Visit note: garden machine hire firm, 40 depots. They want 3,000 units a year of a four-wheel-drive robotic lawn mower to hire out by the week. Customers have sloping, lumpy lawns and no time to lay a boundary wire, so it must find its way by satellite and see obstacles itself. Hirers drop it, drag it, pick it up by whatever sticks out and hose it down.

What they need:
- Keep 5,000 m² cut every two days. Blade speed 3,000 rpm, cutting height adjustable from the controls over 35 to 65 mm.
- Work on 45% slopes, and stay put there with the power off.
- Keep all four wheels on ground that twists by 70 mm across one axle.
- Turn on the spot without tearing the grass.
- At most 850 long, 560 wide and 420 mm high, for the van racks; 26 kg with battery.
- IP45, outdoors all season. Safety to EN 50636-2-107.
- Run 3.25 h at a mean draw of 80 W on their existing pack: 25.9 V, 10.35 Ah, 136 x 60 x 83 mm.
- Use their existing dock: two contacts 48 mm apart, 171 mm above the ground, 8 A.
- Depot staff change a blade or a rear wheel with hand tools in ten minutes.

Price: they will pay about €3,200 each, so parts and assembly should stay near €1,500. Spares count too: they don't want to stock left and right versions of things that break.

Our side: final assembly and test in house, with the usual circle of suppliers for machining, sheet work, castings, forgings, plastics, rubber, coatings, gears, electronics and catalogue parts. Tooling is acceptable where the volume pays for it.

The designer's answer:

**What the hire yard does to it**

The mower may weigh 26 kg; I aim for 23 kg, or 226 N. The load cases are:
- 45% slope: 226 x 0.41 = 93 N downhill, plus about 21 N of rolling drag (10% assumed), so 114 N.
- Dropped on one wheel: twice the weight, 450 N. A free fall loads it more and must be tested.
- Held up by its rear half with the front hanging: about 12 kg (estimate), 0.27 m ahead of the joint, times 3 for handling: 95 N m.
- Driven against a stump with all motors at peak: 225 N.
- Lifted by the receiver head: 226 N.

**Decisions**

1. **Two modules with a roll joint.** A rigid frame lifts a wheel on twisted ground. Suspension at each wheel would add four sets of links. One passive joint with ±15° lets a front wheel rise 340 x sin 15° = 88 mm. The rear module holds battery, main board and rear drives; the front one holds cutter, steering and sensors.

2. **Large rear wheels, small steered front ones.** Four fixed wheels would drag the front pair sideways in every turn. Four steered wheels of 336 mm would sweep 672 mm side by side, over the 560 limit. So the rear wheels are 336 across and fixed, and the front ones 122 across and steer ±90°. Turning about the middle of the rear axle takes atan(382/170) = 66°.

3. **A motor for each wheel.** Backing uphill puts weight on the front wheels, so they must pull too. Shafts through a rolling neck and two steering axes would be far more complicated than cables.
   - Rear: 11 N m rated at 22 rpm, which gives about 0.39 m/s; the drive board limits the peak to 12 N m. Front: 1.3 and 2.5 N m at up to 80 rpm, of which that speed takes 61.
   - Rated thrust is 2 x 11/0.168 + 2 x 1.3/0.061 = 174 N.
   - Nose uphill, the front wheels carry the least and may slip. The rear pair alone then needs 114 x 0.168/2 = 9.6 N m each, or 9.6 x 26/23 = 10.9 at 26 kg. With a 120:1 gear the motor would be rated for only 8, at 30 rpm. A 165:1 gear gives 11 and also has three stages, so the case stays as long; a bigger motor could crowd the neck's cables.
   - Spring-applied brakes hold 16.5 N m per rear wheel; 45% asks for 93 x 0.168/2 = 7.8.
   - Two 6902 bearings, 23 mm apart, carry each rear wheel. The 450 N drop puts 450 x 44.5/23 = 870 N on the outer one, within its static rating of about 2.2 kN.

4. **A neck that carries bending and cables.** A stainless tube, 40 outside and 30 inside, turns in two polymer bushes whose centres are 32 mm apart. The 95 N m gives 3.0 kN per bush, or 2.7 N/mm² on 40 x 28. A backing plate and slanted ribs spread the load into the plastic walls. An arm on the tube's end plate meets rubber buffers at ±15°. A 450 N drop on a front wheel puts 450 x 170/42 = 1.8 kN on one of them. The stress in its plastic post and in the neck's walls isn't worked out yet; it must be before tooling.

5. **The wheel under its own steering axis.** The kingpin points at the wheel's centre, so drive thrust doesn't steer it. With 60 N on the wheel, friction of 0.8 and a quarter of the tyre's 90 mm width as lever, steering needs 1.1 N m. The motor gives 1.2 x 31/17 = 2.2. The kingpin is 20 mm stainless with a 10 mm bore for the cable; 225 N at the ground, 156 mm below the lower bush, gives 48 N/mm².
   - The fork and wheel turn as one unit, and the right unit is the left one turned by 180°. There is one fork to tool and to stock.
   - At 6,000 forks a year a die-casting costs less than milling. Its 13 mm deep arm sees about 70 N/mm² in the drop.

6. **One 250 mm blade behind the front axle.** At 0.39 m/s it covers about 350 m² an hour. It stands 162 mm behind the axle, so its 304 mm guard clears the circle swept by the steered forks by about 4.5 mm. A 120 W motor drives it directly, with 0.4 N m at 3,000 rpm.
   - The motor, guard and blade rise and fall together from 30 to 75 mm on a Tr8 x 2 screw, which holds its height without power. It lifts 100 N; the cutter weighs about 17 N (estimate).
   - Two 12 mm rods guide it. The 225 N stump load acts 135 mm below the bushes: 30 N m. If one rod takes it all, that is at most 180 N/mm².
   - A rubber bellows shuts the floor.

7. **A short-stroke bumper with eyes.** Camera and ultrasonic sensors slow the mower to 0.15 m/s before contact, which leaves 0.26 J. Two springs and two rubber buffers take it in 5 mm. A longer stroke would open a gap that collects grass. A sponge strip, 25 x 25 mm, runs across the face below the eyes for faster blows.

8. **Stopping.** A stop button, a pull-up carrying handle and a switch at each front wheel latch the drives off. A front wheel drops 4 mm when the mower is lifted. The steering gears still overlap by 3.5 mm then. Three ground sensors stop the blade but not the drives, so that the mower can back away from an edge. A removable key leaves the mower dead in the van.

9. **Four equal drive boards.** Eight motors, two per board: one spare covers all. The three in the front module share one power, CAN and stop-line cable, which passes through the neck; the rear one has its own.

**How each family is made**

- Tub, chassis, rear wheel discs and rear rims: PP-GF30, moulded, 3 mm walls in the tubs, 1° draft. It takes up hardly any water.
- Covers, bumper and receiver housing: ASA, moulded, for sun and weather.
- Fenders, decks and wheel caps: PP, which gives under a kick.
- Stop button, key and camera window: PC, moulded.
- Motor cup, guard and handle: PA6-GF30. Front rims: PBT-GF30, which keeps its size when wet, with turned bearing seats.
- Tyres and bellows: pressed EPDM.
- Forks: A380, die-cast, drilled, tapped, powder coated.
- Housings, flanges, hubs, pins and rods: turned aluminium, steel or stainless.
- Steering: moulded acetal gear on a hobbed stainless pinion.
- Plates, rings, tray, bridge, fork covers, charge contacts and blade: laser-cut; the bridge and fork covers are bent, the blade hardened and ground.
- Main board and drive boards: FR4, with soldered parts.
- Bought: gearmotors, bearings, seals, switches, display, camera, receiver, antenna and the bumper's sponge strip.

**Order of assembly**

1. Fit inserts, tail sensor, neck housing and charge contacts to the tub. Bolt the neck tube to the front chassis, join the modules and fit the end plate.
2. Fit the rear drives, then the steering units with their wheels.
3. Lower the cutter on its rods; fit the bumper, boards, battery and tray.
4. Lay each cable and plug it before its cover closes. Leads to the rear shell and front cover have spare length, so both can be lifted.
5. Close the covers on 3 mm sealing cord.
6. Lower the decks beside the front module and slide them in. Add bellows, guard and blade from below, then fenders and rear wheels.

For service, the blade comes off with four M5 screws from below. A rear wheel comes off with four M5 under its snap cap.

**Check against the brief**

- 5,000 m² in two days: met. One charge covers about 1,130 m² without overlap, and two days allow about ten charges.
- Blade 3,000 rpm: met by the motor's rating. Height 35 to 65: met, 30 to 75.
- 45% slope: the brakes' torque is enough, 16.5 N m against 7.8, but only the rear wheels have brakes. Parked nose downhill they carry about 80 N (estimate), so holding 93 N needs a grip above 1: probably missed. Nose uphill they carry about twice that; to be tested. If the front wheels slip, climbing needs 9.6 N m against 11 rated, but 10.9 at 26 kg: with the drag only assumed, enough torque isn't shown. The drag must be measured; above about 11% at 26 kg, the rear motors need more torque. Heating, and the grip of about 114/160 = 0.7 that this asks for, are to be tested. The hub motors need spring-applied brakes too, as four held wheels ask for a grip of only 0.45; room for them has to be found.
- Ground twist of 70 mm: met, 88 at the front axle.
- Turning on the spot: met in steering angle; wear on wet grass to be tested.
- Size: met, about 765 x 506 x 375 over the charge contacts' screws. Mass: met as drawn, 23 kg; front brakes may add 3 kg at most, which must be checked.
- IP45 and EN 50636-2-107: to be tested.
- 3.25 h: to be tested; 25.9 x 10.35/80 = 3.35 h holds only for a new pack that is used to the full. The need takes 97% of that, so a worn pack misses it: the mean draw must fall, or may worn packs run shorter? Pack: met, the cradle takes 136 x 60 x 83 mm. Dock: met, contacts 48 mm apart and 171 mm above the ground, with lugs for 2.5 mm² leads to carry 8 A.
- Ten-minute changes: to be tested.
- Dropped, dragged, or lifted by handle or receiver head: not shown. The screws and plastic that carry the 226 N must be worked out, then lifts, drags and drops tried.
- Satellite guidance and sight: receiver, camera and ultrasonic sensors are drawn; position under trees and detection of obstacles are to be tested.
- Cost: not costed; parts and assembly must be priced against the €1,500 before release. Moulded shells, one fork for both sides and one drive board for four places serve it.
- No left and right spares: met for forks, wheels and steering parts; missed for fenders and decks, which are mirrored. The fender must be made alike fore and aft, to fit either side, and short enough to clear the deck at full roll. The decks lie between unlike wheels: may those be stocked in pairs?

**Weak spots**

- From about 30% slope (estimate) an uphill front wheel can drop by itself and look like a lift. Over 30% the boards mute those switches while the ground sensors and inertial unit report no lift. This rule must be proved on a slope. No switch opens when the tail is lifted by a fender. So the blade runs only while two ground sensors under the bumper and one under the tail all report ground, on any slope. Lumps and tall grass may mislead them: to be tested.
- The bumper relies on being slowed first. At full speed and 26 kg the mower carries about 2 J, far beyond the springs. A child whom the sensors miss would take that blow, so the sponge strip has to soften it. To take 2 J in 15 mm it must push with about 130 N on average, or 0.09 N/mm² on a leg 60 mm wide. The peak force, and whether camera and ultrasonic sensors see well over the strip, are to be tested. The bumper's sides stay hard.

To the buyer: the model that follows doesn't yet have the front brakes or a fender that fits either side. It can't be released without them.

design.py (build123d, millimetres) builds the pieces and their assembly, and ends with product, the parts list, where each made piece names the folder of its shop programs. Its other words: bodies: what moves as one, the first standing still; joins: how the copies of a body hold; joints: a tree, each at 0 in the pose drawn; stops: copies that meet at the end of a range; couples: gears, screws, belts and cables; rolls: how it runs on the floor; springs: their two ends; cables: drawn only; order: each copy with the way it comes from, and how far; show: about six seconds of the product at work; along: threaded on before the wire is fixed; slings: cloth or cord fast to two bodies; bends: pressed aside as the other moves; yearly: how many are made in a year; spec: the ratings, loads, sizes and flows of such a product; drives: what moves each axis. Part 1 of 5:

FILE: design.py
"""Articulated four-wheel-drive robotic lawn mower with an RTK receiver and a sensor bumper.

The origin lies on the ground under the rear axle; the front is toward -y, the mower's left toward +x.
Shells are drawn in this frame. Wheel pieces lie along their own z, with the outer side up.
"""

import math
from functools import cache

from build123d import *


# ---------------------------------------------------------------- sizes


def both(*half):
    """A symmetric outline from the corners (x, y, radius) of its +x half."""
    return (*half, *((-x, y, r) for x, y, r in half[::-1] if x))


def pairs(*spots):
    return [(side * x, *rest) for x, *rest in spots for side in (1, -1)]


def circle_of(count, radius, start=45):
    turns = [math.radians(start + 360 * k / count) for k in range(count)]
    return [(radius * math.cos(t), radius * math.sin(t)) for t in turns]


def box_of(half_x, y0, y1, radius=0):
    return both((half_x, y0, radius), (half_x, y1, radius))


def oblong(d, longer):
    """A slot along x."""
    return box_of((d + longer) / 2, -d / 2, d / 2, d / 2 - 0.1)


def tan(degrees):
    return math.tan(math.radians(degrees))


# Axes
AXLE_Z = 168  # rear axle and neck
FRONT_Y, FRONT_Z, KINGPIN_X = -382, 61, 170
BLADE_Y, BLADE_Z, BLADE_D = -220, 75, 250
LIFT, ROLL, STEER, WHEEL_DROP, BUMP, PUSH, LID_OPEN = 45, 15, 90, 4, 5, 4, 139  # ranges

# Mouldings
WALL, SKIN, THIN = 3, 2.8, 2.2  # tubs, gloss covers, small covers
COVE, SKIN_COVE, THIN_COVE, TIGHT_COVE = WALL / 2, SKIN / 2, THIN / 2, 1  # radii of their inside corners; the last where room is short
DRAFT_DEG = 1
DRAFT, PIN_DRAFT = tan(DRAFT_DEG), tan(0.6)
SHUT_DRAFT = tan(3)  # the lean of an edge along which cavity and core shut on each other
GATE_PLAY = 0.5  # what a piece is relieved by, where it faces the stub of another's gate
LIP, LIP_H, STEP, COVER_IN = 1.2, 5, 1.3, 1.5  # the rebate in which a cover stands on its seal
CORD, SQUEEZED, CORD_IN, CORD_LIP, DRAIN_D = 3, 2.2, 3.5, 1.8, 5  # sealing cord, the inner wall of its groove, and the notches that drain the rebate
PILOT = {2.9: 2.3, 4.2: 3.35}  # holes for thread-forming screws
CLEAR = {2.9: 3.3, 3: 3.4, 4: 4.5, 4.2: 4.6, 5: 5.5}
PITCH, TAP_DRILL = {3: 0.5, 4: 0.7, 5: 0.8, 6: 1}, {3: 2.5, 4: 3.3, 5: 4.2}
WELL_SEAT, WELL_D, INSERT_D, INSERT_L, SEAL_T = 3.5, 10.4, 6, 8, 1  # shell screws and their bonded seals
GLAND = 1.15  # depth of the groove of a 1.5 mm O-ring
GROMMET_HOLE, NECK_GROMMET, THREAD_L = 10, 24, 10
TIGHT, MAGNET_SEAT, WELL_HOLE = 0.1, 6.1, {4.2: 4.6, 5: 6.1}  # a press fit in plastic; a glued magnet; holes that allow for shrinkage

# Rear module
REAR_PLAN = both((78, -58, 20), (108, -68, 20), (155, -68, 8), (155, 146, 9), (118, 170, 110), (70, 184, 110))
REAR_FRONT, REAR_TAIL, REAR_FLOOR, REAR_LEDGE = -58, 184, 110, 208
TAIL_CUT = ((-80, 100, 0), (160, 100, 0), (200, 176, 0), (200, 230, 0), (-80, 230, 0))  # side view: the tail rises from the floor
VENT_AT, TAIL_EYE = (0, 146), (40, 147)  # the second is a ground sensor's place
SHELL_GATE_X = 130
REAR_DRAINS = pairs((154.4, -30), (154.4, 100))
LOUVRE_X, LOUVRE_Z, LOUVRE_PITCH, LOUVRES = (52, 100), 163, 8, 4
ARCH_Y, ARCH_Z, ARCH_R, SHELF_Z = 6, 167, 155.5, 256
LID_RISE, LID_SINK = 4.5, 6.5  # the lid's top over the shell, and the recess under it
REAR_PILLARS = pairs((137, -50, 248), (62, -41, 248), (137, 62, 248), (100, 152, 226))  # x, y, top
MOUNT_X, MOUNT_PCD, MOUNT_BORE = 161, 66, 52  # seat of a wheel drive
TRAY_Z, TRAY_T, TRAY_POSTS = 200, 2, pairs((118, 40), (118, 112))
MOUNT_STAYS = (((153, 33), TRAY_POSTS[0], 186), ((153, -32), (110, -32), 199))  # ribs beside a wheel drive's seat: from, to, top
TRAY_PLAN, TRAY_WINDOW = box_of(126, -8, 122, 8), ((-6, 2, 6), (40, 2, 6), (40, 40, 6), (-6, 40, 6))
BATTERY, BATTERY_Y, PAD_T = (136, 60, 83), 78, 4  # 7s3p of 18650 cells
MAIN_BOARD, DRIVE_BOARD, BOARD_T, BOARD_EDGE, STANDOFF_D, STANDOFF_L = (100, 90), (90, 64), 1.6, 4.5, 4.2, 10
MAIN_PLUGS = {"battery": (-30, 35), "charger": (-10, 35), "handle": (7, 38), "modem": (22, 38), "rear bus": (40, 16), "front bus": (40, -6), "brake left": (42, -19), "brake right": (42, -26),
              "receiver": (28, -38), "rain": (12, -38), "display": (-6, -38), "key": (-17, -38), "stop": (-30, -38)}
DRIVE_PLUGS = {"motor A": (-22, 24), "motor B": (22, 24), "bus in": (-28, -24), "bus out": (-11, -24), "sensor": (11.5, -26), "switch": (28, -26)}
MAIN_AT, REAR_DRIVE_AT, MODEM_AT = (-60, 55), (74, 55), (16, 84)
CONTACT_X, CONTACT_Z, CONTACT_BOLTS, BLOCK_DEEP, CONTACT_T = 24, 171, (-16, 16), 10, 2
LID_HALF, HINGE_Y, HINGE_Z, KNUCKLE, KNUCKLE_R, HINGE_PIN, HINGE_L = 75, -44, 316, (42, 66), 3.6, 3, 24
LID_PLAN = both((LID_HALF, -75, 0), (LID_HALF, 132, 22), (30, 143, 6))
TRIM_PLAN = both((87, REAR_FRONT, 1), (87, 140, 30), (34, 154, 6))
TRIM_SCREWS = pairs((81, -50), (81, 24), (81, 98), (48, 145))
STOP_Y, STOP_D, STOP_TOP, STOP_FLOOR, STOP_FLANGE, CONSOLE_Z, TONGUE = -12, 44, 330, 303, 314.5, 320, 31
STOP_WIRE, STOP_SPRING_D, STOP_SPRING_L, STOP_STEM = 1, 16, 23.5, STOP_FLOOR + PUSH + 0.4
CONSOLE_SCREWS, RAIN_PINS, CONSOLE_GROOVES = pairs((19, -44)), pairs((3.5, -42)), pairs(*((x,) for x in range(14, 27, 4)))
KEY_AT, KEY_D, KEY_FLANGE, KEY_TOP, KEY_BAY = (46, 4), 12, 311, 322.5, ((20, -12, 0), (61, -12, 5), (61, 19, 5), (20, 19, 0))  # the safety key stands under the lid
SCREEN, SCREEN_TILT, SCREEN_R = (106, 68, 6), 26, 137
HANDLE_FRONT, HANDLE_Z, HANDLE_SEAM_X = ((0, 171, 500), (75, 162, 4)), 240, 53
HANDLE_PLAN, HANDLE_RECESS = both(*HANDLE_FRONT, (75, 180, 4), (0, 191, 480)), both(*HANDLE_FRONT, (75, 200, 0))
HANDLE_SCREWS, HANDLE_GUIDE, SHOULDER_L, HANDLE_MAGNET = pairs((63, 170.5)), 35, 70, (36, 173)  # the handle pulls up on two shoulder screws
HANDLE_COVE = 0.8  # in the corners of its recess
SCOOP_PLAN, SCOOP_Z, PULL = both((24, 170, 5), (24, 200, 0)), 226, SHOULDER_L - HANDLE_GUIDE  # room for a fingertip under it
FENDER_X, FENDER_SKIRT_R, FENDER_TILT, FENDER_SCREWS = 160, 160, 30, ((-11, 300), (11, 300), (0, 254), (130, 226))  # screws as y, z; the last holds the tail
FENDER_TAIL_ARM = ((132, 44), (160, 72), (134, 104), (116, 60))  # y, z from the axle
FENDER_FOOT = 85  # the level on which the crown's two ends are blunted
FENDER_CROWN = ((FENDER_X, 180), (203, 187), (252, 176))  # x, radius
STRAP_Y, STRAP_W = (-104, 112), 22

# Rear wheel and drive, along the axle from the middle of the mower
TYRE_IN, TYRE_OUT, TYRE_MID, CARCASS_R, STUD_ROWS = 170.5, 250.5, 210, 163.5, 36
RING_X, RING_R, BEAD, RING_SCREWS = 250, 143, (243.5, 246.5), circle_of(8, 128, 0)
DISC_FLAT = RING_R - GATE_PLAY  # sinks the disc's gate below its rim
DRUM_R, HUB_FACE, HUB_CAP_R = 153, 217, 25
BARB_SLIT = 228.4  # where the slits beside the hub cap's barbs end
WHEEL_SCREWS, WHEEL_KEYWAY = circle_of(4, 17.5), (4, 7.8)  # keyway JS9
DRIVE_FACE, DRIVE_MOTOR, DRIVE_BRAKE, DRIVE_SCREWS = 149, (52, 108), (20, 22), circle_of(4, 21.5, 0)
DRIVE_BEARINGS, DRIVE_NOSE, HUB_BACK = (162, 185), 200, 201  # 6902
DRIVE_SEAT_END, DRIVE_EASE = DRIVE_BEARINGS[0] + 9, 0.03  # the shaft is a press fit in the first bearing only, and so much thinner beyond it
HUB_DRAW = 0.5  # a shaft ends so far short of its hub's face, so that the end screw clamps the hub to the shoulder

# Neck, along -y
NECK_D, NECK_BORE, COLLAR_D, HOUSING_D = 40, 30, 68, 55
CHASSIS_TAIL, COLLAR_T = -91, 8
NECK_HOUSING, NECK_END = (-81, -21), -18.8
NECK_SEAT, NECK_PAD, NECK_INSIDE = -52, -59.5, -96.6  # faces of the two walls
NECK_GLAND_D, NECK_GLAND_L = 59, 3.3  # the housing's O-ring goes in from outside, and the screws' seals keep it there
HOUSING_SCREWS, COLLAR_SCREWS, END_SCREWS = circle_of(4, 34), circle_of(4, 27), circle_of(6, 17.5, 0)
ARM_L, ARM_R, ARM_T, BUFFER_D, BUFFER_H = 42, 6, 4, 13, 20  # roll stop
GUSSET_X = 43
BACKING_W, NECK_BRACE = 56, ((26, -93), (90, -118))  # the brace runs from beside the backing plate through a pillar to the side wall
BUFFERS = pairs((ARM_L * math.sin(math.radians(ROLL)) + ARM_R + BUFFER_D / 2, NECK_END + ARM_T / 2))

# Front module
SPINE_X = 91
FRONT_PLAN = both((48, -467, 25), (72, -446, 20), (222, -414, 28), (222, -342, 36), (SPINE_X, -332, 60), (SPINE_X, CHASSIS_TAIL, 16))
KEEL_PLAN = both((SPINE_X, -425, 20), (SPINE_X, CHASSIS_TAIL, 16))
KEEL_Z, WING_Z, FRONT_LEDGE, COVER_Z, PANEL_RISE = 132, 160, 196, 262, 1
COVER_SIDE = ((-490, 150, 0), (-60, 150, 0), (-60, COVER_Z, 0), (-370, COVER_Z, 1280), (-490, 242, 0))
COVER_BAND, COVER_STEP, PRY_NOTCH = 12, 0.4, (208, 215, -383, -375)
PAD_PLAN, PAD_Z = ((211, -430), (230, -430), (230, -402), (211, -402)), 172  # on the wings' front corners
FRONT_DRAINS = [(0, -91.6), *pairs((20, -466.4), (90.4, -220))]
FRONT_PILLARS = pairs((74, -112, 222), (74, -196, 222), (74, -282, 222), (105, -340, 222), (109, -424, 222), (28, -450, 222))
COMB_PLAN, COMB_Z, COMB_PITCH = both((0, -452, 330), (99, -426, 0), (99, -422, 0), (0, -448, 326)), 70, 38
BOSS_Z, BOARD_Z = 146, 152
FRONT_BOARDS = ((35, -372, -90), (-35, -372, 90), (0, -293, 0))  # x, y, turn
DECK_SCREWS = ((76, -140), (76, -172), (76, -250))
DECK_TAB = ((120, -322, 0), (112.5, -337, 4), (112.5, -347.5, 5), (122, -347.5, 8), (146, -338, 0), (146, -322, 0))  # holds a deck's front end under the chassis's wing
DECK_TAB_SCREW, DECK_TAB_Z, DECK_TAB_BOSS = (118.5, -342), WING_Z - 4, WING_Z + 14
DECK_RIB, DECK_RIB_T, DECK_RIB_FOOT = ((SPINE_X, 11.5), (190, 21)), 2.4, 150  # its ends as x, y from the blade's axis
DOME = ((0, 223, 0), (149, 205, 5), (157, 170, 7), (169, 168, 4), (170.6, 78, 0), (0, 78, 0))  # radius, z
DECK_Z, DECK_HEM, SKIRT_Z, DECK_STEP = 168, 156, 78, 4.5  # the step is the angle between rows of holes
DECK_UNDER, DECK_ENDS, DECK_WEB, WEB_TOP = DECK_Z - 0.2 - WALL, (-339, CHASSIS_TAIL - 3), (-265.7, -118), 211  # the wing's underside; the ends of the hem, and of the web's foot, along y
WING_PLAN = ((110, -345, 5), (203, -345, 5), (203, -322, 8), (222, -312, 7), (234, -244, 240), (221, -172, 5), (110, -172, 5))
PLINTH_PLAN, PLINTH_Z = both((66, -419, 45), (70, -102, 22)), 289
PLINTH_SIDE = ((-440, 230, 0), (-80, 230, 0), (-80, PLINTH_Z, 0), (-330, PLINTH_Z, 640), (-440, 259.5, 0))
PLINTH_SCREWS = pairs((54, -125, 257.5), (54, -250, 257.5), (50, -372, 252))  # x, y, seat
BADGE_PLAN, BADGE_T = both((0, -38, 110), (43, -30, 12), (29, 27, 10), (0, 36, 30)), 2
BADGE_PLANE = Plane((0, -362, 280), (1, 0, 0), (0, -tan(10), 1))
PEDESTAL_PLAN, HEAD_Z, RIDGES = box_of(57, -286, -111, 46), 314, 6
PEDESTAL_SCREWS, HEAD_SCREWS = pairs((32, -150), (32, -248)), pairs((48, -275), (50, -123))
HEAD_PLAN, HEAD_FLOOR = box_of(68, -307, -102, 24), 338
HEAD_SIDE = ((-330, 300, 0), (-90, 300, 0), (-90, 355, 0), (-215, 355, 900), (-330, 338, 0))
CAP_PLAN, CAP_TOP_PLAN, CAP_KNEE, CAP_Z = box_of(58.5, -285, -112, 24), box_of(48, -265, -130, 24), 351, 374
CAP_SCREWS, RECEIVER_Y = pairs((36, -148), (36, -248)), -198
CAP_FOOT = 0.7  # the chamfer that clears the cove of the base's recess
HEAD_CABLE = (0, -262)

# Bumper
BUMPER_PLAN = both((0, -569, 780), (223, -513.5, 18), (223, -419.5, 6), (74, -451.5, 26), (50, -472.5, 30))
BUMPER_LEDGE, BUMPER_Z, CHIN_Z = 217, 153, 128
BUMPER_BAY, BAY_Y, BAY_Z = both((124, -488, 6), (134, -400, 0)), -488, 197
BUMPER_FACE = both((125, CHIN_Z, 14), (151, BUMPER_Z, 18), (260, BUMPER_Z, 0), (260, 260, 0))
BUMPER_SIDE = ((-560, 200, 0), (-400, 200, 0), (-400, 246, 0), (-480, 244.5, 500), (-560, 235, 0))
BUMPER_PILLARS = pairs((64, -503, CHIN_Z), (165, -500, BUMPER_Z), (203, -442, BUMPER_Z))  # x, y, floor
BUMPER_SPLIT = 224
BUMPER_GATE_X, TOP_GATE_X = 7, -3  # the gates of the bumper and of its top
BUMPER_DRAINS = [(0, -473.1), *pairs((150, -435.8))]
NOTCH_PLAN, NOTCH_Z = both((50, -472.5, 30), (74, -451.5, 26), (135, -428, 0), (135, -400, 0)), 240  # the chamfer round the cover's nose
EYE_Z, SONAR_X, SONAR_D, SONAR_HOLE, SLOT, LENS_X = 202, 190, 19, 22, (108, 26), 20
GUIDE_X, GUIDE_Z, GUIDE_D, GUIDE_BOSS_D = 86, 180, 8, 14
GUIDE_FOOT, BUMPER_BOSS, GUIDE_NOSE, GUIDE_SEAT, GUIDE_STAY, GUIDE_END = -489, -468, -452, -437, -390, -386  # along y: each pin runs in the chassis's wall and in a stay behind it
BUMP_BUFFERS, BUMP_BUFFER, BUFFER_FLOOR = pairs((26, GUIDE_Z)), (20, 20), -487.9
BUMPER_WIRE, BUMPER_SPRING_D = 1, 11.5
POD_X, POD_Y, POD_TILT = 99, -510, 18  # wedges under the chin, for the drop-off sensors
COMPUTER_Y, RADAR_AT = -514, (-175, -468)
NOSE_PLAN, NOSE_Z = both((0, -592.6, 803), (215, -539.1, 0), (215, -500, 0)), (157, 182)  # a soft strip across the face, below the eyes
BUMP_MAGNET_Z, BUMP_NOSE, BUMP_SWITCH = 168, -471.5, (0, -457.8)

# Cutter, about the blade's axis
BLADE_T, BLADE_SCREWS, BLADE_PILOT, BLADE_KEYWAY, BLADE_SHOULDER = 2, circle_of(4, 18), 18, (3, 6.4), 96
CUP_Z, CUP_D, CUP_TOP, CARRIAGE_Z, SLEEVE_Z, FLOOR_HOLE = 98, 72, 218, 193, 222, 80
BLADE_MOTOR, BLADE_MOTOR_SCREWS, GUARD_SCREWS = (63, 66), circle_of(4, 22, 0), circle_of(4, 22)
GUARD_R, GUARD_Z, GUARD_TOP, GUARD_TEETH = 152, 72, 96.5, 48
GRILLE_R, GRILLE_PITCH, GRILLE_SLOT, GRILLE_RINGS = 50, 8.5, 5, 11  # slots too narrow for a finger
RODS, ROD_D, LIFT_SEAT, LEAD_AT, HOME_AT = pairs((30, 68)), 12, 14, (0, 72), (17, 46)  # the bushes' seat is H7
BRIDGE_Z, BRIDGE_T, BRIDGE_X, BRIDGE_Y, BRIDGE_FOOT, BRIDGE_BEND = 223, 2.5, 45, (38, 96), 66, 2.5
BRIDGE_SCREWS, LIFT_SCREWS, NUT_SCREWS, LEAD_L = pairs((59, 60), (59, 86)), circle_of(4, 16), circle_of(4, 8), 86.5
RING_BOLTS, BELLOWS_FLANGE, RING_T, RING_PAD = circle_of(4, 59), 1.5, 2, 7

# Steered wheel, about the kingpin; inboard is -x
FORK_IN, FORK_FACE, FORK_UNDER, FORK_TOP, FORK_HALF, FORK_BEND, DISC_R, FORK_WALL = -69.5, -54, 126, 139, 35, 22, 38, 3.5
FORK_RISE = tan(0.6)  # draft under the arm
COVER_T, COVER_END, COVER_SCREWS = 1.5, -39, pairs((19, 100))  # screws as y, z
FLUTE_D, FLUTE_R, FLUTE_DEG, LEG_HOLES = 8, 41, (25, 55, 85), ((-62, 91), (-62, 103))  # holes as x, z
KINGPIN_D, KINGPIN_NECK, KINGPIN_BORE, KINGPIN_FOOT, KINGPIN_TOP, KINGPIN_FLAT = 20, 17, 10, 135.5, 216, 7
KINGPIN_SCREWS, KINGPIN_BUSHES, KINGPIN_SEAL, HOUSING_Z = circle_of(4, 20), (149, 179.5), 145.5, 141.5  # seats of the bushes' flanges and of the seal
BUSH_FLANGE, WASHER_T = 1.5, 3
CLAMP_SCREWS, CLAMP_T, CLAMP_THREAD = circle_of(4, 31, 0), 6, 13
POSTS, POST_L, POST_AF, POST_THREAD, PLATE_T = circle_of(4, 31), 30, 7, 8, 3
LIFT_SWITCH_X, SENSOR_H = 21.6, 12
WASHER_Z = KINGPIN_BUSHES[1] + BUSH_FLANGE + WHEEL_DROP  # a lifted wheel hangs on this washer
MODULE, GEAR_TEETH, PINION_TEETH, GEAR_Z, GEAR_W, LUG_R = 1.5, 31, 17, WASHER_Z + WASHER_T, 8, 19
PINION_Z = GEAR_Z + 0.5
PINION_BORE = 8.05, 3.03  # diameter and flat, for the motor's 8 mm shaft
PINION_X = -MODULE * (GEAR_TEETH + PINION_TEETH) / 2
CLAMP_TOP = WING_Z + WALL + CLAMP_T
PLATE_Z = CLAMP_TOP + POST_L
STEER_MOTOR, STEER_SCREWS, SENSOR_SCREWS = (36, 48), circle_of(4, 14), circle_of(4, 13)[1:3]
STUB_SCREWS, HUB_BEARINGS, HUB_FACE_Z = circle_of(6, 28, 0), (-39, 15), 24  # 6810
HUB_MOTOR, HUB_SCREWS, DRIVER_Z, DRIVER_SCREWS = (42, 70), circle_of(4, 16), 32, circle_of(4, 39)
DRIVER_T, DRIVER_END, DRIVER_KEYWAY, STUB_CLIP = 3, 50, (3, 6.4), 22.3
RIM_IN, RIM_OUT, RIM_R, BARREL_R, LUG_ROWS = -47, 42, 48, 57.5, 14
FRONT_CAP_R, TYRE_LIP = RIM_R - 1 - GATE_PLAY, RIM_OUT + 1.5  # the cap's gate stands free in the groove under the tyre's lip
RIM_WEB, RIM_BORE, RIM_SEAT, RIM_GROOVE = (20, 23), 44.5, (65 - TIGHT) / 2, (33.5, 36)

# Bought modules: length, width, height
MODEM, RECEIVER, COMPUTER, RADAR = (44, 34, 10), (60, 46, 14), (80, 30, 16), (30, 24, 10)
SWITCH_EAR, SWITCH_BOSS = 11, 8

# Turned pieces as (radius, z)
FLANGE_TURNED = ((12, DRIVE_FACE), (25.5, DRIVE_FACE), (25.95, 149.5), (25.95, 154), (24.4, 154), (24.4, 156.65), (25.95, 156.65), (25.95, MOUNT_X), (39, MOUNT_X), (39, 166),
                 (27.5, 166), (27.5, 170), (17, 170), (17, 199.5), (16.5, DRIVE_NOSE), (14.5, DRIVE_NOSE), (14, 199.5), (14, DRIVE_BEARINGS[0]), (12, DRIVE_BEARINGS[0]))
WHEEL_HUB_TURNED = ((6, HUB_BACK), (11.5, HUB_BACK), (12, HUB_BACK + 0.5), (12, 207), (24, 207), (24, HUB_FACE), (9.9, HUB_FACE), (9.9, 220.5), (9.4, 221), (6, 221))
NECK_TURNED = ((15, NECK_END), (19.4, NECK_END), (19.96, NECK_END - 1), (19.96, CHASSIS_TAIL + COLLAR_T), (COLLAR_D / 2, CHASSIS_TAIL + COLLAR_T), (COLLAR_D / 2, CHASSIS_TAIL),
               (17.9, CHASSIS_TAIL), (17.9, CHASSIS_TAIL - 1.3), (16.85, CHASSIS_TAIL - 1.3), (16.85, CHASSIS_TAIL - 3.3), (17.9, CHASSIS_TAIL - 3.3), (17.9, CHASSIS_TAIL - 4.5),
               (17.4, CHASSIS_TAIL - 5), (15, CHASSIS_TAIL - 5))
NECK_HOUSING_TURNED = ((22.5, -81), (26.9, -81), (27.5, -79), (27.5, NECK_SEAT), (40, NECK_SEAT), (40, NECK_SEAT + 8), (27.5, NECK_SEAT + 8), (27.5, -21), (22.5, -21), (22, -21.5), (22, -80.5))
KINGPIN_SHOULDER = KINGPIN_BUSHES[0] - BUSH_FLANGE
KINGPIN_TURNED = ((5, KINGPIN_FOOT - 1), (15.4, KINGPIN_FOOT - 1), (15.4, KINGPIN_FOOT), (24.5, KINGPIN_FOOT), (24.5, 138.5), (15, 138.5), (15, KINGPIN_SHOULDER - 0.5), (14.5, KINGPIN_SHOULDER),
                  (9.98, KINGPIN_SHOULDER), (9.98, WASHER_Z - 0.4), (9.6, WASHER_Z), (8.48, WASHER_Z), (8.48, GEAR_Z + GEAR_W), (8.1, GEAR_Z + GEAR_W), (8.1, GEAR_Z + GEAR_W + 1.3),
                  (8.48, GEAR_Z + GEAR_W + 1.3), (8.48, KINGPIN_TOP - 0.5), (8, KINGPIN_TOP), (5, KINGPIN_TOP))
KINGPIN_HOUSING_TURNED = ((19, HOUSING_Z), (DISC_R - 1, HOUSING_Z), (DISC_R, HOUSING_Z + 1), (DISC_R, WING_Z - 1.55), (35, WING_Z - 1.55), (35, WING_Z), (16.95, WING_Z), (16.95, KINGPIN_BUSHES[1] - 0.5),
                          (16.45, KINGPIN_BUSHES[1]), (12, KINGPIN_BUSHES[1]), (11.5, KINGPIN_BUSHES[1] - 0.5), (11.5, KINGPIN_BUSHES[0] + 0.5), (12, KINGPIN_BUSHES[0]), (15.5, KINGPIN_BUSHES[0]),
                          (15.5, KINGPIN_SEAL), (18.5, KINGPIN_SEAL), (18.5, HOUSING_Z + 0.5))
STUB_TURNED = ((22, FORK_FACE), (32, FORK_FACE), (32, -48), (26, -48), (26, -39.5), (25.6, HUB_BEARINGS[0]), (24.99, HUB_BEARINGS[0]), (24.99, STUB_CLIP), (23.5, STUB_CLIP), (23.5, STUB_CLIP + 2.15),
               (24.99, STUB_CLIP + 2.15), (24.99, 27.5), (24.5, 28), (11.05, 28), (11.05, HUB_FACE_Z), (21.5, HUB_FACE_Z), (21.5, FORK_FACE + 0.5))  # the bearings' inner rings stand still, and slide on: g6
DRIVE_HUB_TURNED = ((5, DRIVER_Z), (42.5, DRIVER_Z), (42.5, DRIVER_Z + DRIVER_T), (10, DRIVER_Z + DRIVER_T), (10, DRIVER_END - 0.5), (9.5, DRIVER_END), (5, DRIVER_END))
BLADE_HUB_TURNED = ((5, BLADE_Z), (8.4, BLADE_Z), (8.9, BLADE_Z + 0.5), (8.9, BLADE_Z + BLADE_T), (25, BLADE_Z + BLADE_T), (25, 85), (10, 85), (10, BLADE_SHOULDER - 0.5), (9.5, BLADE_SHOULDER), (5, BLADE_SHOULDER))
ROD_TURNED = ((0, KEEL_Z + WALL), (5.5, KEEL_Z + WALL), (ROD_D / 2, KEEL_Z + WALL + 0.5), (ROD_D / 2, BRIDGE_Z - 1), (5.4, BRIDGE_Z), (0, BRIDGE_Z))
GUIDE_TURNED = ((0, GUIDE_FOOT), (3.5, GUIDE_FOOT), (GUIDE_D / 2, GUIDE_FOOT + 0.5), (GUIDE_D / 2, GUIDE_STAY), (3, GUIDE_STAY), (3, GUIDE_STAY + 0.8), (GUIDE_D / 2, GUIDE_STAY + 0.8),
                (GUIDE_D / 2, GUIDE_END - 1), (3.4, GUIDE_END), (0, GUIDE_END))
DRIVE_SPACER_TURNED = ((11.5, 0), (13.9, 0), (13.9, 16), (11.5, 16))

# ---------------------------------------------------------------- shapes that many pieces use

CUT, KEEP = Mode.SUBTRACT, Mode.INTERSECT
ACROSS, AHEAD = Plane.YZ, Plane.XZ  # sketches in (y, z) that run along +x, and in (x, z) that run along -y


def bends(corners, inset=0, least=0, most=0):
    """For each corner (x, y, radius) of an outline that is moved in by inset: where its arc starts, its centre, its end, and its angle."""
    spots = [Vector(c[0], c[1]) for c in corners]
    way = 1 if sum(a.cross(b).Z for a, b in zip(spots, spots[1:] + spots[:1])) > 0 else -1
    out = []
    for k, here in enumerate(spots):
        come, go = (here - spots[k - 1]).normalized(), (spots[(k + 1) % len(spots)] - here).normalized()
        turn = math.atan2(come.cross(go).Z, come.dot(go))
        left = Vector(-come.Y, come.X)
        moved = here + (left + Vector(-go.Y, go.X)) * (way * inset / (1 + come.dot(go)))
        radius = corners[k][2] if len(corners[k]) > 2 else 0
        if radius:
            radius = max(radius, most + 0.4) - inset if turn * way > 0 else max(radius, 0.4 - least) + inset
        reach = radius * math.tan(abs(turn) / 2)
        out.append((moved - come * reach, moved - come * reach + left * math.copysign(radius, turn), moved + go * reach, math.degrees(turn) if radius else 0))
    return out


def sheet_of(arcs, z=0):
    up, edges = Vector(0, 0, z), []
    for (start, centre, end, turn), after in zip(arcs, arcs[1:] + arcs[:1]):
        if turn:
            edges.append(Edge.make_three_point_arc(start + up, centre + (start - centre).rotate(Axis.Z, turn / 2) + up, end + up))
        edges.append(Edge.make_line(end + up, after[0] + up))
    return Face(Wire(edges))


def outline(corners, inset=0, z=0):
    """The sketch of an outline with rounded corners."""
    return sheet_of(bends(corners, inset, inset, inset), z)


def block(corners, *levels):
    """A solid through one outline at several levels (z, inset): a drafted extrusion with exact planes and cones."""
    insets = [inset for _, inset in levels]
    rings = [(Vector(0, 0, z), bends(corners, inset, min(insets), max(insets))) for z, inset in levels]
    faces = [sheet_of(arcs, up.Z) for up, arcs in (rings[0], rings[-1])]
    for (low, lower), (high, upper) in zip(rings, rings[1:]):
        for k, (a, b) in enumerate(zip(lower, upper)):
            after = (k + 1) % len(lower)
            faces.append(Face(Wire.make_polygon([a[2] + low, lower[after][0] + low, upper[after][0] + high, b[2] + high])))
            if a[3]:
                faces.append(Face.revolve(Edge.make_line(a[0] + low, b[0] + high), abs(a[3]), Axis(a[1], (0, 0, math.copysign(1, a[3])))))
    return Solid(Shell(faces))


def slab(corners, z0, z1, inset=0):
    return Solid.extrude(outline(corners, inset, z0), (0, 0, z1 - z0))


def drafted(corners, z0, z1, inset=0, slope=DRAFT):
    """An extrusion that has its size at z0 and narrows toward z1."""
    return block(corners, (z0, inset), (z1, inset + slope * abs(z1 - z0)))


def brick(x0, x1, y0, y1, z0, z1):
    return Solid.make_box(x1 - x0, y1 - y0, z1 - z0, Plane((x0, y0, z0)))


def up_to(z):
    return brick(-700, 700, -700, 700, 0, z)


def rib(a, b, root, tip, thick=2):
    """A drafted rib from a to b in plan, standing from z = root to z = tip."""
    a, b = Vector(*a), Vector(*b)
    side = Vector((a - b).Y, (b - a).X).normalized() * (thick / 2)
    return drafted([(p.X, p.Y) for p in (a - side, b - side, b + side, a + side)], root, tip, slope=PIN_DRAFT)


def section(points):
    """The sketch of a round piece's half section (radius, z, corner radius), to revolve about z."""
    return Plane.XZ * outline(points)


def turned(points):
    return Solid.revolve(section(points), 360, Axis.Z)


def sector(points, degrees, at):
    """So many degrees of a round shape, about the angle at."""
    return Rot(0, 0, at - degrees / 2) * Solid.revolve(section(points), degrees, Axis.Z)


def peg(x, y, *levels):
    """A round boss or hole along z through levels (z, diameter)."""
    return Pos(x, y) * turned([(0, levels[0][0]), *((d / 2, z) for z, d in levels), (0, levels[-1][0])])


def rod(x, y, z0, z1, d):
    return Solid.make_cylinder(d / 2, abs(z1 - z0), Plane((x, y, min(z0, z1))))


def blind_thread(x, y, mouth, end, size):
    """A tapped hole along z; the drill runs two pitches past the thread's end."""
    floor = end + math.copysign(2 * PITCH[size], end - mouth)
    return peg(x, y, (mouth, size), (end, size), (end, TAP_DRILL[size]), (floor, TAP_DRILL[size]))


def flank(r, root, tip, cove):
    """The drafted outside of a boss, as (radius, z); one with a cove has its root 1 deep in a floor."""
    floor = root + math.copysign(1, tip - root) if cove else root
    wide = r + PIN_DRAFT * abs(tip - floor)
    foot = [(wide + cove + 0.1, root), (wide + cove + 0.1, floor)] if cove else []
    return [*foot, (wide, floor, cove), (r, tip)]


def post(x, y, root, tip, d, cove=0):
    """A drafted boss that is d across at its tip."""
    return Pos(x, y) * turned([(0, root), *flank(d / 2, root, tip, cove), (0, tip)])


def pilot(x, y, mouth, end, screw=2.9):
    """The drafted hole of a thread-forming screw."""
    return peg(x, y, (mouth, PILOT[screw]), (end, PILOT[screw] - 2 * PIN_DRAFT * abs(end - mouth)))


def boss(x, y, root, tip, screw=2.9, cove=0):
    """A boss for a thread-forming screw, cored to its root."""
    return Pos(x, y) * turned([(PILOT[screw] / 2 - PIN_DRAFT * abs(tip - root), root), *flank(screw + 0.3, root, tip, cove), (PILOT[screw] / 2, tip)])


def insert_boss(x, y, mouth, root):
    """A boss that hangs from a cover, with the seat of an M5 brass insert in its mouth."""
    lean = PIN_DRAFT * (root - mouth)
    return Pos(x, y) * turned([(INSERT_D / 2, mouth), (5.2, mouth), (5.2 + lean, root), (3 - lean, root), (2.9, mouth + INSERT_L), (INSERT_D / 2, mouth + INSERT_L)])


def keyway(width, to):
    """The keyway of a hub to DIN 6885."""
    return brick(0, to, -width / 2, width / 2, 0, 300)


def pillar(x, y, floor, top, cove=COVE):
    return post(x, y, floor, top, WELL_D + 4.4, cove)


def well(x, y, floor, top, screw=5):
    """The hollow of a pillar, up which its screw is driven from below."""
    seat = top - WELL_SEAT
    return peg(x, y, (floor - 1, WELL_D + 2 * PIN_DRAFT * (seat - floor + 1)), (seat, WELL_D), (seat, WELL_HOLE[screw]), (top + 1, WELL_HOLE[screw]))


def rim(plan, ledge):
    return block(plan, (ledge - 6, 0.2), (ledge + LIP_H, 0))


def rebate(plan, ledge):
    """The step in which a cover stands; a low wall is left inside it, which makes a groove for the cord."""
    return block(plan, (ledge, LIP + 0.1), (ledge + LIP_H + 1, LIP)) - block(plan, (ledge - 1, CORD_IN - 0.05), (ledge + CORD_LIP, CORD_IN))


def drains(spots, ledge):
    """Notches through a rim's lip, so that no water stands on the cord."""
    return [peg(x, y, (ledge, DRAIN_D - 0.4), (ledge + LIP_H + 1, DRAIN_D + 0.4)) for x, y in spots]


def gate_relief(x, y, ledge):
    """A hollow in a front lip whose outside is at y, over the cord."""
    return Pos(x, 0) * drafted(box_of(5.5, y + LIP - GATE_PLAY + 0.1, y + LIP + 1), ledge + LIP_H + 1, ledge + SQUEEZED)


def magnet_seat(x, y, mouth, end):
    """The seat of a glued magnet, with its boss cored out behind it."""
    floor = mouth + math.copysign(3, end - mouth)
    return peg(x, y, (2 * mouth - floor, MAGNET_SEAT), (floor, MAGNET_SEAT), (floor, 5.2), (end, 4.8))


def tub_wall(plan, ledge, floor, inset):
    """A tub's drafted outside (inset 0), or the same moved in and open at the top."""
    top = ledge + (LIP_H + 2 if inset else -1)
    return drafted(plan, top, floor + inset, STEP + inset - DRAFT * (top - ledge))


def cover_wall(plan, ledge, top, inset):
    """A cover's drafted outside, or the same moved in and open below."""
    low = ledge + SQUEEZED - (2 if inset else 0)
    return drafted(plan, low, top, COVER_IN + inset - DRAFT * (2 if inset else 0))


def roof(side_view, inset=0):
    """All that lies under a side view, across the mower."""
    return ACROSS * slab(side_view, -300, 300, inset)


def upper_edges(shape, above):
    """The edges between a cover's upright walls and its top."""
    tops = [f for f in shape.faces() if f.normal_at().Z > 0.3 and f.center().Z > above]
    edges = [e for f in tops for e in f.edges()]
    return [e for e in edges if sum(e.is_same(other) for other in edges) == 1]


def corners_of(shape, hollow=True):
    """The sharp inside corners of a piece, or the outside ones of a room that is to be cut from it."""
    sides = {}
    for face in shape.faces():
        for edge in face.edges():
            sides.setdefault(edge, []).append(face.normal_at(edge @ 0.5))
    turns = {edge: normals[0].cross(normals[-1]).dot(edge % 0.5) for edge, normals in sides.items()}
    return ShapeList(edge for edge, turn in turns.items() if (-turn if hollow else turn) > 0.5)


def between(edges, low, high):
    """Those of the edges that have both ends between two heights."""
    return ShapeList(edge for edge in edges if all(low < (edge @ end).Z < high for end in (0, 1)))


def round_about(edges, spots, near, far):
    """Those of the edges that run round one of the spots, between two distances in plan."""
    return ShapeList(edge for edge in edges if any(all(near < math.dist(tuple(edge @ at)[:2], spot[:2]) < far for at in (0, 0.5, 1)) for spot in spots))


def coved(room, radius, low=0, high=500):
    """A room that leaves round inside corners, between two heights, in the piece that it is cut from."""
    return room.fillet(radius, between(corners_of(room, False), low, high))


def cover_room(inside, spots, root, tip, low):
    """A cover's inside less the screw bosses that hang in it, coved above a height; the ends of the bosses' holes stay sharp."""
    room = inside.cut(*(boss(x, y, root, tip, 4.2) for x, y, *_ in spots))
    corners = between(corners_of(room, False), low, root)
    return room.fillet(SKIN_COVE, corners - round_about(corners, spots, 0, PILOT[4.2]))


def hole_spots(size):
    return pairs(*((size[0] / 2 - BOARD_EDGE, way * (size[1] / 2 - BOARD_EDGE)) for way in (1, -1)))


def moved(place, spots):
    return [tuple((place * Pos(x, y)).position)[:2] for x, y in spots]


def ears(size):
    return pairs((size[0] / 2 + 4, 0))


# ---------------------------------------------------------------- rear module

TAIL_PLANE = Plane((0, REAR_TAIL - STEP - DRAFT * (REAR_LEDGE - CONTACT_Z), CONTACT_Z), (-1, 0, 0), (0, 1, -DRAFT))  # the tub's rear wall
SCREEN_PLANE = Plane(Pos(0, ARCH_Y, ARCH_Z) * Rot(-SCREEN_TILT, 0, 0) * Pos(0, 0, SCREEN_R))
CONTACT_HOLES = [(x, v) for x in (CONTACT_X, -CONTACT_X) for v in CONTACT_BOLTS]
MOUNT_SCREWS = circle_of(4, MOUNT_PCD / 2)


@cache
def tub_body(inset=0):
    with BuildPart() as body:
        add(tub_wall(REAR_PLAN, REAR_LEDGE, REAR_FLOOR, inset))
        fillet(body.faces().sort_by(Axis.Z)[0].edges(), 4.2 - inset)
        add(roof(TAIL_CUT, inset), mode=KEEP)
    return body.part


def mount_holes():
    """Bore, with a lead-in for the O-ring, and insert seats of the left wheel drive."""
    bore = peg(0, AXLE_Z, (DRIVE_FACE - 1, MOUNT_BORE + 0.2), (MOUNT_X - 2, MOUNT_BORE + 0.2), (MOUNT_X, MOUNT_BORE + 1.5), (MOUNT_X + 1, MOUNT_BORE + 1.5))
    seats = [peg(y, AXLE_Z + z, (MOUNT_X - INSERT_L, INSERT_D), (MOUNT_X + 1, INSERT_D)) for y, z in MOUNT_SCREWS]
    return [ACROSS * hole for hole in (bore, *seats)]


def neck_holes():
    inside, floor, out = -NECK_SEAT - 1, -NECK_PAD - NECK_GLAND_L, 1 - NECK_PAD
    bore = peg(0, AXLE_Z, (inside, HOUSING_D + 0.2), (floor, HOUSING_D + 0.2), (floor, NECK_GLAND_D), (out, NECK_GLAND_D + 0.1))
    return [AHEAD * hole for hole in (bore, *(rod(x, AXLE_Z + z, inside, out, CLEAR[5]) for x, z in HOUSING_SCREWS))]


def contact_holes():
    return [AHEAD * rod(x, CONTACT_Z + v, -REAR_TAIL, WALL + 4 - REAR_TAIL, CLEAR[4]) for x, v in CONTACT_HOLES]


def tub_wells():
    """Cores from below: the wells of the shell screws, and the hollows of the tray's posts."""
    return [*(well(x, y, REAR_FLOOR, top) for x, y, top in REAR_PILLARS), *(post(x, y, REAR_FLOOR - 1, TRAY_Z - 16, 7) for x, y in TRAY_POSTS)]

@cache
def make_rear_tub():
    inside = REAR_FLOOR + WALL
    cradle = box_of(BATTERY[0] / 2, BATTERY_Y - BATTERY[1] / 2, BATTERY_Y + BATTERY[1] / 2)
    with BuildPart() as mount:  # ring, bosses and webs that carry a wheel drive
        add(post(0, 0, MOUNT_X - 9, MOUNT_X, MOUNT_BORE + 6))
        add([post(y, z, MOUNT_X - 9, MOUNT_X, 11) for y, z in MOUNT_SCREWS])
        add([rib((y * 28 / 33, z * 28 / 33), (y, z), MOUNT_X - 9, MOUNT_X) for y, z in circle_of(4, 33, 0)])
    (bx, by), top = BUFFERS[0], inside + BUFFER_H
    stayed, (px, py, _) = REAR_PILLARS[2:4], REAR_PILLARS[2]
    stays = [rib((GUSSET_X, REAR_FRONT), (GUSSET_X, -27.5), inside - 1, TRAY_Z, 3.2), rib((GUSSET_X - 0.8, py), (px, py), inside - 1, TRAY_Z - 1, 3.2)]
    stays += [rib(a, b, inside - 1, tip, 3.2) for a, b, tip in MOUNT_STAYS]
    with BuildPart() as room:
        add(tub_wall(REAR_PLAN, REAR_LEDGE, REAR_FLOOR, WALL))
        add(roof(TAIL_CUT, WALL), mode=KEEP)
        add([pillar(x, y, inside - 1, tip, 0) for x, y, tip in stayed], mode=CUT)
        add([*stays, *(one.mirror(Plane.YZ) for one in stays)], mode=CUT)  # tie the neck's wall and the wheel drives' walls to floor and pillars
        add(block(cradle, (inside - 1, -2.8), (inside + 20, -2.5)) - block(cradle, (inside - 2, -0.2), (inside + 21, -0.5)), mode=CUT)  # battery cradle
        fillet(between(corners_of(room.part, False), REAR_FLOOR, REAR_LEDGE).filter_by(lambda edge: (edge @ 0.5).Z < TRAY_Z - 2), TIGHT_COVE)
    with BuildPart() as stay:  # leads on to the cradle, and holds a roll buffer
        add(rib((GUSSET_X, -30), (GUSSET_X, BATTERY_Y - 31.5), inside - 1, inside + 27, 2.2))
        add([post(bx, by, inside - 1, top, BUFFER_D + 4.4, TIGHT_COVE), rib((bx, by), (GUSSET_X, by), inside - 1, top - 1, 2.2)])
        add([post(bx, by, top + 1, inside - 2, BUFFER_D - 0.7), drafted(box_of(bx - 3, -28, -6), top + 1, inside - 2)], mode=CUT)
    slat = AHEAD * drafted(((LOUVRE_X[0], -1.7), (LOUVRE_X[1], -1.7), (LOUVRE_X[1], 1.7), (LOUVRE_X[0], 1.7)), -165, -190)
    louvres = [(Pos(0, 0, LOUVRE_Z + LOUVRE_PITCH * k) * slat) & slab(REAR_PLAN, REAR_FLOOR, REAR_LEDGE) for k in range(LOUVRES)]
    with BuildPart() as tub:
        add([tub_body(), rim(REAR_PLAN, REAR_LEDGE), *louvres, *(louvre.mirror(Plane.YZ) for louvre in louvres)])
        add([room.part, rebate(REAR_PLAN, REAR_LEDGE), *drains(REAR_DRAINS, REAR_LEDGE), gate_relief(SHELL_GATE_X, REAR_PLAN[1][1], REAR_LEDGE)], mode=CUT)
        left = ACROSS * Pos(0, AXLE_Z) * mount.part
        add([left, left.mirror(Plane.YZ)])
        add([AHEAD * post(x, AXLE_Z + z, -NECK_SEAT + 2.5, -NECK_PAD, d) for x, z, d in ((0, 0, NECK_GLAND_D + 6), *((x, z, 11) for x, z in HOUSING_SCREWS))])  # the neck's seat
        fillet(between(corners_of(tub.part), AXLE_Z - 35, AXLE_Z + 33.8).filter_by(lambda edge: abs((edge @ 0.5).X) > DRIVE_FACE or (edge @ 0.5).Y < NECK_SEAT - WALL), TIGHT_COVE)  # round the three seats
        add([brick(x - 5, x + 5, NECK_SEAT - 1.5, NECK_SEAT, inside - 1, AXLE_Z + 31) for x, _ in HOUSING_SCREWS[:2]])  # lands for its flange
        add([pillar(x, y, inside - 1, top, 0 if (x, y, top) in stayed else COVE) for x, y, top in REAR_PILLARS])
        add([post(x, y, inside - 1, TRAY_Z - 13, 11, COVE) for x, y in TRAY_POSTS] + [boss(x, y, TRAY_Z - 13, TRAY_Z, 4.2) for x, y in TRAY_POSTS])
        add([stay.part, stay.part.mirror(Plane.YZ)])
        add([rib((-147, y), (147, y), inside - 1, inside + 12) for y in (-32, 20, 130)])  # floor ribs
        add([*tub_wells(), *mount_holes(), *(hole.mirror(Plane.YZ) for hole in mount_holes()), *neck_holes(), *contact_holes(), rod(*VENT_AT, REAR_FLOOR - 1, inside + 1, GROMMET_HOLE), rod(*TAIL_EYE, REAR_FLOOR - 1, inside + 1, SONAR_HOLE)], mode=CUT)
    return tub.part


def arch(inset=0):
    """All under the rear shell's top: an arc about the axle that runs out in a shelf."""
    at = lambda radius, degrees, on=0: Vector(ARCH_Y, ARCH_Z) + Vector(on, radius).rotate(Axis.Z, -degrees)
    start, peak, end = at(ARCH_R, -40, -5), at(ARCH_R * math.sqrt(2), 5), at(ARCH_R, 50)
    return roof(((start.X, 190, 0), (220, 190, 0), (220, SHELF_Z, 0), (end.X + (end.Y - SHELF_Z) / tan(50), SHELF_Z, 10), (peak.X, peak.Y, ARCH_R), (start.X, start.Y, 0)), inset)


def shell_pockets(inset=0):
    """The walls of the rear shell's recesses, carried on down: for lid, button, key, display, handle and fingertip."""
    plans = ((LID_PLAN, 340, 1.9), (both((27, -80, 0), (27, STOP_Y + 27, 26)), 340, 0.6), (KEY_BAY, 340, 0.6), (box_of(55, 31, 126, 3), 340, 1), (HANDLE_RECESS, 270, 0.6), (SCOOP_PLAN, 270, 0.6))
    return [drafted(plan, top, REAR_LEDGE - 5, -inset - play) for plan, top, play in plans]


def over_screen(inset=0):
    return SCREEN_PLANE * brick(-90, 90, -90, 110, -inset, 90)


@cache
def shell_body(inset=0):
    """The rear shell's outside with its recesses, or the same moved in."""
    lid, button, key, display, handle, scoop = shell_pockets(inset)
    with BuildPart() as body:
        add(cover_wall(REAR_PLAN, REAR_LEDGE, 340, inset))
        add(arch(inset), mode=KEEP)
        if not inset:
            fillet(upper_edges(body.part, SHELF_Z - 1), 3)
        add(lid - arch(LID_SINK + inset), mode=CUT)
        add([pocket - up_to(STOP_FLOOR - inset) for pocket in (button, key)], mode=CUT)  # they drain to the front
        add(display & over_screen(inset), mode=CUT)
        add([handle - up_to(HANDLE_Z - inset), scoop - up_to(SCOOP_Z - inset)], mode=CUT)
    return body.part


def shell_room():
    """The rear shell's inside, level by level: under its top, and under the floor of each recess."""
    lid, button, key, display, handle, scoop = shell_pockets(SKIN)
    wall = cover_wall(REAR_PLAN, REAR_LEDGE, 340, SKIN)
    under = lambda top, *pockets: coved((wall & top).cut(*pockets) if pockets else wall & top, SKIN_COVE, REAR_LEDGE + 5)
    with BuildPart() as room:
        add(under(arch(SKIN), lid, handle))
        add(under(arch(LID_SINK + SKIN) & brick(-90, 90, -80, 153, 0, 340), button, key, display))
        add(under(up_to(STOP_FLOOR - SKIN)) & brick(-40, 72, -80, 26, 0, 340))
        add((wall & arch(LID_SINK + SKIN) & brick(-65, 65, 24, 136, 0, 340)) - over_screen(SKIN))
        add(under(up_to(HANDLE_Z - SKIN), scoop) & brick(-90, 90, 150, 200, 0, 340))
        add(under(up_to(SCOOP_Z - SKIN)) & brick(-40, 40, 160, 200, 0, 340))
    return room.part


def arch_z(y, inset=0):
    return max(ARCH_Z + math.sqrt(max((ARCH_R - inset) ** 2 - (y - ARCH_Y) ** 2, 0)), SHELF_Z - inset)


def trim_seat(y):
    return max(arch_z(y - 3), arch_z(y + 3)) + 1.5


def trim_pads(play=0):
    """Level pads on the shell's slope, which locate the trim and take its screws' clamp."""
    return [post(x, y, trim_seat(y) - 7, trim_seat(y) - 1.5, 6 + play) for x, y in TRIM_SCREWS if y > 60 and arch_z(y) > SHELF_Z]


def trim_pilots():
    return [pilot(x, y, trim_seat(y) + 3, trim_seat(y) - 9.6) for x, y in TRIM_SCREWS]


def fender_pilots():
    return [ACROSS * pilot(y, z, FENDER_X + 1, FENDER_X - 12, 4.2) for y, z in FENDER_SCREWS]


def handle_holes():
    """Guides of the handle's screws, each under the seat of a wiper; the second is oblong, to allow for shrinkage."""
    seat, end = HANDLE_Z - 4, HANDLE_Z - HANDLE_GUIDE - 0.5
    guides = peg(0, 0, (seat + 1, 8.8), (end, 8.2)), block(oblong(8.8, 0.8), (end, 0.3), (seat + 1, 0))
    return [Pos(x, y) * (guide + rod(0, 0, seat, HANDLE_Z + 1, 14)) for (x, y), guide in zip(HANDLE_SCREWS, guides)]


SHELL_SWITCHES = {"Stop switch": (0, STOP_Y, STOP_FLOOR - SKIN), "Key switch": (*KEY_AT, STOP_FLOOR - SKIN), "Handle switch": (*HANDLE_MAGNET, HANDLE_Z - SKIN)}  # magnets work them through the shell


@cache
def make_rear_shell():
    under, socket = STOP_FLOOR - SKIN, KEY_D / 2 + 0.2
    with BuildPart() as room:
        add(shell_room())
        add([insert_boss(x, y, top, arch_z(y) + 2) for x, y, top in REAR_PILLARS], mode=CUT)
        fillet(round_about(corners_of(room.part, False), REAR_PILLARS, INSERT_D / 2 + 1, INSERT_D + 1), SKIN_COVE)
        add([post(x, y, trim_seat(y) + 2, trim_seat(y) - 11.5, 6) for x, y in TRIM_SCREWS], mode=CUT)
        add([boss(x + SWITCH_EAR, y, z + 1, z - SWITCH_BOSS, cove=TIGHT_COVE) for x, y, z in SHELL_SWITCHES.values()], mode=CUT)
        add([peg(x, y, (HANDLE_Z, 19.2), (HANDLE_Z - 6.8, 19)) for x, y in HANDLE_SCREWS], mode=CUT)
        add([rib((x, y + 5), (x, y + 10.5), HANDLE_Z, REAR_LEDGE + 3, 3.2) for x, y in HANDLE_SCREWS], mode=CUT)  # tie the guides to the tail
        add([rib((side * (FENDER_X - 14), y), (side * (FENDER_X - 6), y), 325, z - 4, 7) for y, z in FENDER_SCREWS for side in (1, -1)], mode=CUT)  # keep the fenders' holes blind
    with BuildPart() as shell:
        add(shell_body())
        fillet(corners_of(shell.part).filter_by_position(Axis.Y, REAR_FRONT, 150), SKIN_COVE)
        fillet(corners_of(shell.part), HANDLE_COVE)
        bosses = [ACROSS * post(y, z, FENDER_X - 9, FENDER_X, 9) for y, z in FENDER_SCREWS]
        add([*bosses, *(b.mirror(Plane.YZ) for b in bosses)])
        fillet(corners_of(shell.part), SKIN_COVE)
        add(trim_pads())
        add(room.part, mode=CUT)
        add([post(x, y, HANDLE_Z - 6, HANDLE_Z - HANDLE_GUIDE, 13.8) for x, y in HANDLE_SCREWS])  # the handle's guides reach down into the tub
        add(Pos(0, STOP_Y) * turned([(8.3, STOP_FLOOR - 1), (10.3, STOP_FLOOR - 1), (10.2, STOP_FLOOR + 3), (8.4, STOP_FLOOR + 3)]))  # seat of the button's spring
        add([*trim_pilots(), *fender_pilots(), *(hole.mirror(Plane.YZ) for hole in fender_pilots())], mode=CUT)
        add([rod(x, y, under - 1, STOP_FLOOR + 1, CLEAR[2.9]) for x, y in CONSOLE_SCREWS] + [rod(x, y, under - 1, STOP_FLOOR + 1, 5) for x, y in RAIN_PINS], mode=CUT)
        add(Pos(*KEY_AT) * turned([(socket - 0.1, STOP_FLOOR - 1), (socket + 2, STOP_FLOOR - 1), (socket + 1.9, STOP_FLOOR + 6), (socket, STOP_FLOOR + 6)]))  # the key's socket
        add(Pos(*KEY_AT) * rib((-socket - 3, 0), (1 - socket, 0), STOP_FLOOR + 7, STOP_FLOOR), mode=CUT)  # drains it
        add([*handle_holes(), drafted(box_of(8, 150, 172), SHELF_Z + 1, SHELF_Z - 0.8)], mode=CUT)  # and the gutter across the shelf
        add(rod(0, SCREEN_PLANE.origin.Y, SCREEN_PLANE.origin.Z - 10, SCREEN_PLANE.origin.Z + 6, 12), mode=CUT)  # the display's cable
    return shell.part


@cache
def make_trim():
    with BuildPart() as trim:
        add(drafted(TRIM_PLAN, 250, 330, -0.5))
        add(arch(-LID_RISE), mode=KEEP)
        add([post(x, y, trim_seat(y) - 4, trim_seat(y) + 0.5, 8.4) for x, y in TRIM_SCREWS])  # lands for the screws' heads on the slope
        add([arch(), *trim_pads(0.4), drafted(LID_PLAN, 330, 250, -1.8), brick(-30, 30, 130, 170, SHELF_Z + 1.2, 270)], mode=CUT)
        add([peg(x, y, (trim_seat(y) - 6, CLEAR[2.9]), (trim_seat(y), CLEAR[2.9]), (trim_seat(y), 6), (trim_seat(y) + 8, 6.2)) for x, y in TRIM_SCREWS], mode=CUT)
    return trim.part


def hinge_holes(d):
    return [ACROSS * rod(HINGE_Y, HINGE_Z, side * (LID_HALF - HINGE_L - 1), side * (LID_HALF + 3), d) for side in (1, -1)]


@cache
def console_body(inset=0):
    lug, notch = HINGE_Y + 3.7, HINGE_Y - 4.3
    plan = both((LID_HALF, REAR_FRONT + 1, 0), (LID_HALF, lug, 0), (KNUCKLE[1] + 0.4, lug, 0), (KNUCKLE[1] + 0.4, notch, 0), (KNUCKLE[0] - 0.4, notch, 0), (KNUCKLE[0] - 0.4, lug, 0),
                (TONGUE, lug, 0), (TONGUE, STOP_Y + TONGUE, TONGUE - 0.5))
    with BuildPart() as body:
        add(block(plan, (295 - inset, inset - 0.3), (CONSOLE_Z - inset, inset + 0.1)))
        add(arch(inset - LID_RISE), mode=KEEP)
        ramp = ACROSS * slab(((notch + 2, HINGE_Z - 3.4), (notch + 2, 330), (notch - 8, 330), (notch - 8, HINGE_Z + 2.2)), KNUCKLE[0] - 0.6 - inset, KNUCKLE[1] + 0.6 + inset, -inset)
        add([ramp, ramp.mirror(Plane.YZ)], mode=CUT)  # lets the lid lie back on the receiver
    return body.part


@cache
def make_console():
    """Carries the lid's hinge and the rain electrodes, and holds the stop button captive."""
    with BuildPart() as room:
        add(console_body(THIN))
        add([boss(x, y, CONSOLE_Z, STOP_FLOOR) for x, y in CONSOLE_SCREWS], mode=CUT)
        add(post(0, STOP_Y, CONSOLE_Z, STOP_FLANGE, STOP_D + 4.6), mode=CUT)
        fillet(between(corners_of(room.part, False), STOP_FLOOR + 5, CONSOLE_Z).filter_by(lambda edge: edge.length > STOP_D), TIGHT_COVE)  # along the front, the tongue and the button's collar
        add([rib((side * (KNUCKLE[1] + 1), HINGE_Y), (side * LID_HALF, HINGE_Y), CONSOLE_Z, HINGE_Z - 2.8, 5.6) for side in (1, -1)], mode=CUT)  # carry the hinge pins
    with BuildPart() as console:
        add(console_body())
        add(arch(LID_SINK) - slab(box_of(26, -52, 0), 290, 330), mode=CUT)
        add([room.part, post(0, STOP_Y, 290, CONSOLE_Z + 0.5, STOP_D + 0.4), *hinge_holes(HINGE_PIN - TIGHT), *(rod(x, y, 310, 325, 3.05) for x, y in RAIN_PINS)], mode=CUT)
        add(Compound([rib((x, -55), (x, -34), CONSOLE_Z + 1, 310, 1.4) for x, in CONSOLE_GROOVES]) - console_body(0.5), mode=CUT)
    return console.part


@cache
def make_lid():
    edge = HINGE_Y + 6.2
    plan = both((TONGUE + 1, STOP_Y + TONGUE + 1, TONGUE - 0.5), (TONGUE + 1, edge, 0), (KNUCKLE[0], edge, 0), (KNUCKLE[0], HINGE_Y, 0), (KNUCKLE[1], HINGE_Y, 0),
                (KNUCKLE[1], edge, 0), (LID_HALF, edge, 0), (LID_HALF, 132, 22), (26, 144, 4), (23, 158, 5))
    top = SHELF_Z + LID_RISE
    with BuildPart() as lid:
        add(block(plan, (250, -0.2), (330, 0.6)))
        add(arch(-LID_RISE), mode=KEEP)
        add(arch(SKIN - LID_RISE), mode=CUT)
        add([ACROSS * rod(HINGE_Y, HINGE_Z, side * (KNUCKLE[0] + 0.4), side * (KNUCKLE[1] - 0.4), 2 * KNUCKLE_R) for side in (1, -1)])
        add([(rib((x, -15), (x, 112), 330, 262, 2.8) & arch(1 - LID_RISE)) - arch(LID_SINK) for x in (-66, 66)])  # ribs on which it lies
        fillet(corners_of(lid.part).filter_by_position(Axis.Y, HINGE_Y + 20, 150), TIGHT_COVE)
        add([drafted(box_of(0.8, 143, 156), top - 1, top + 1).moved(Pos(x, 0)) for x in range(-18, 19, 4)])  # grip
        add(hinge_holes(HINGE_PIN + 0.25), mode=CUT)
    return lid.part
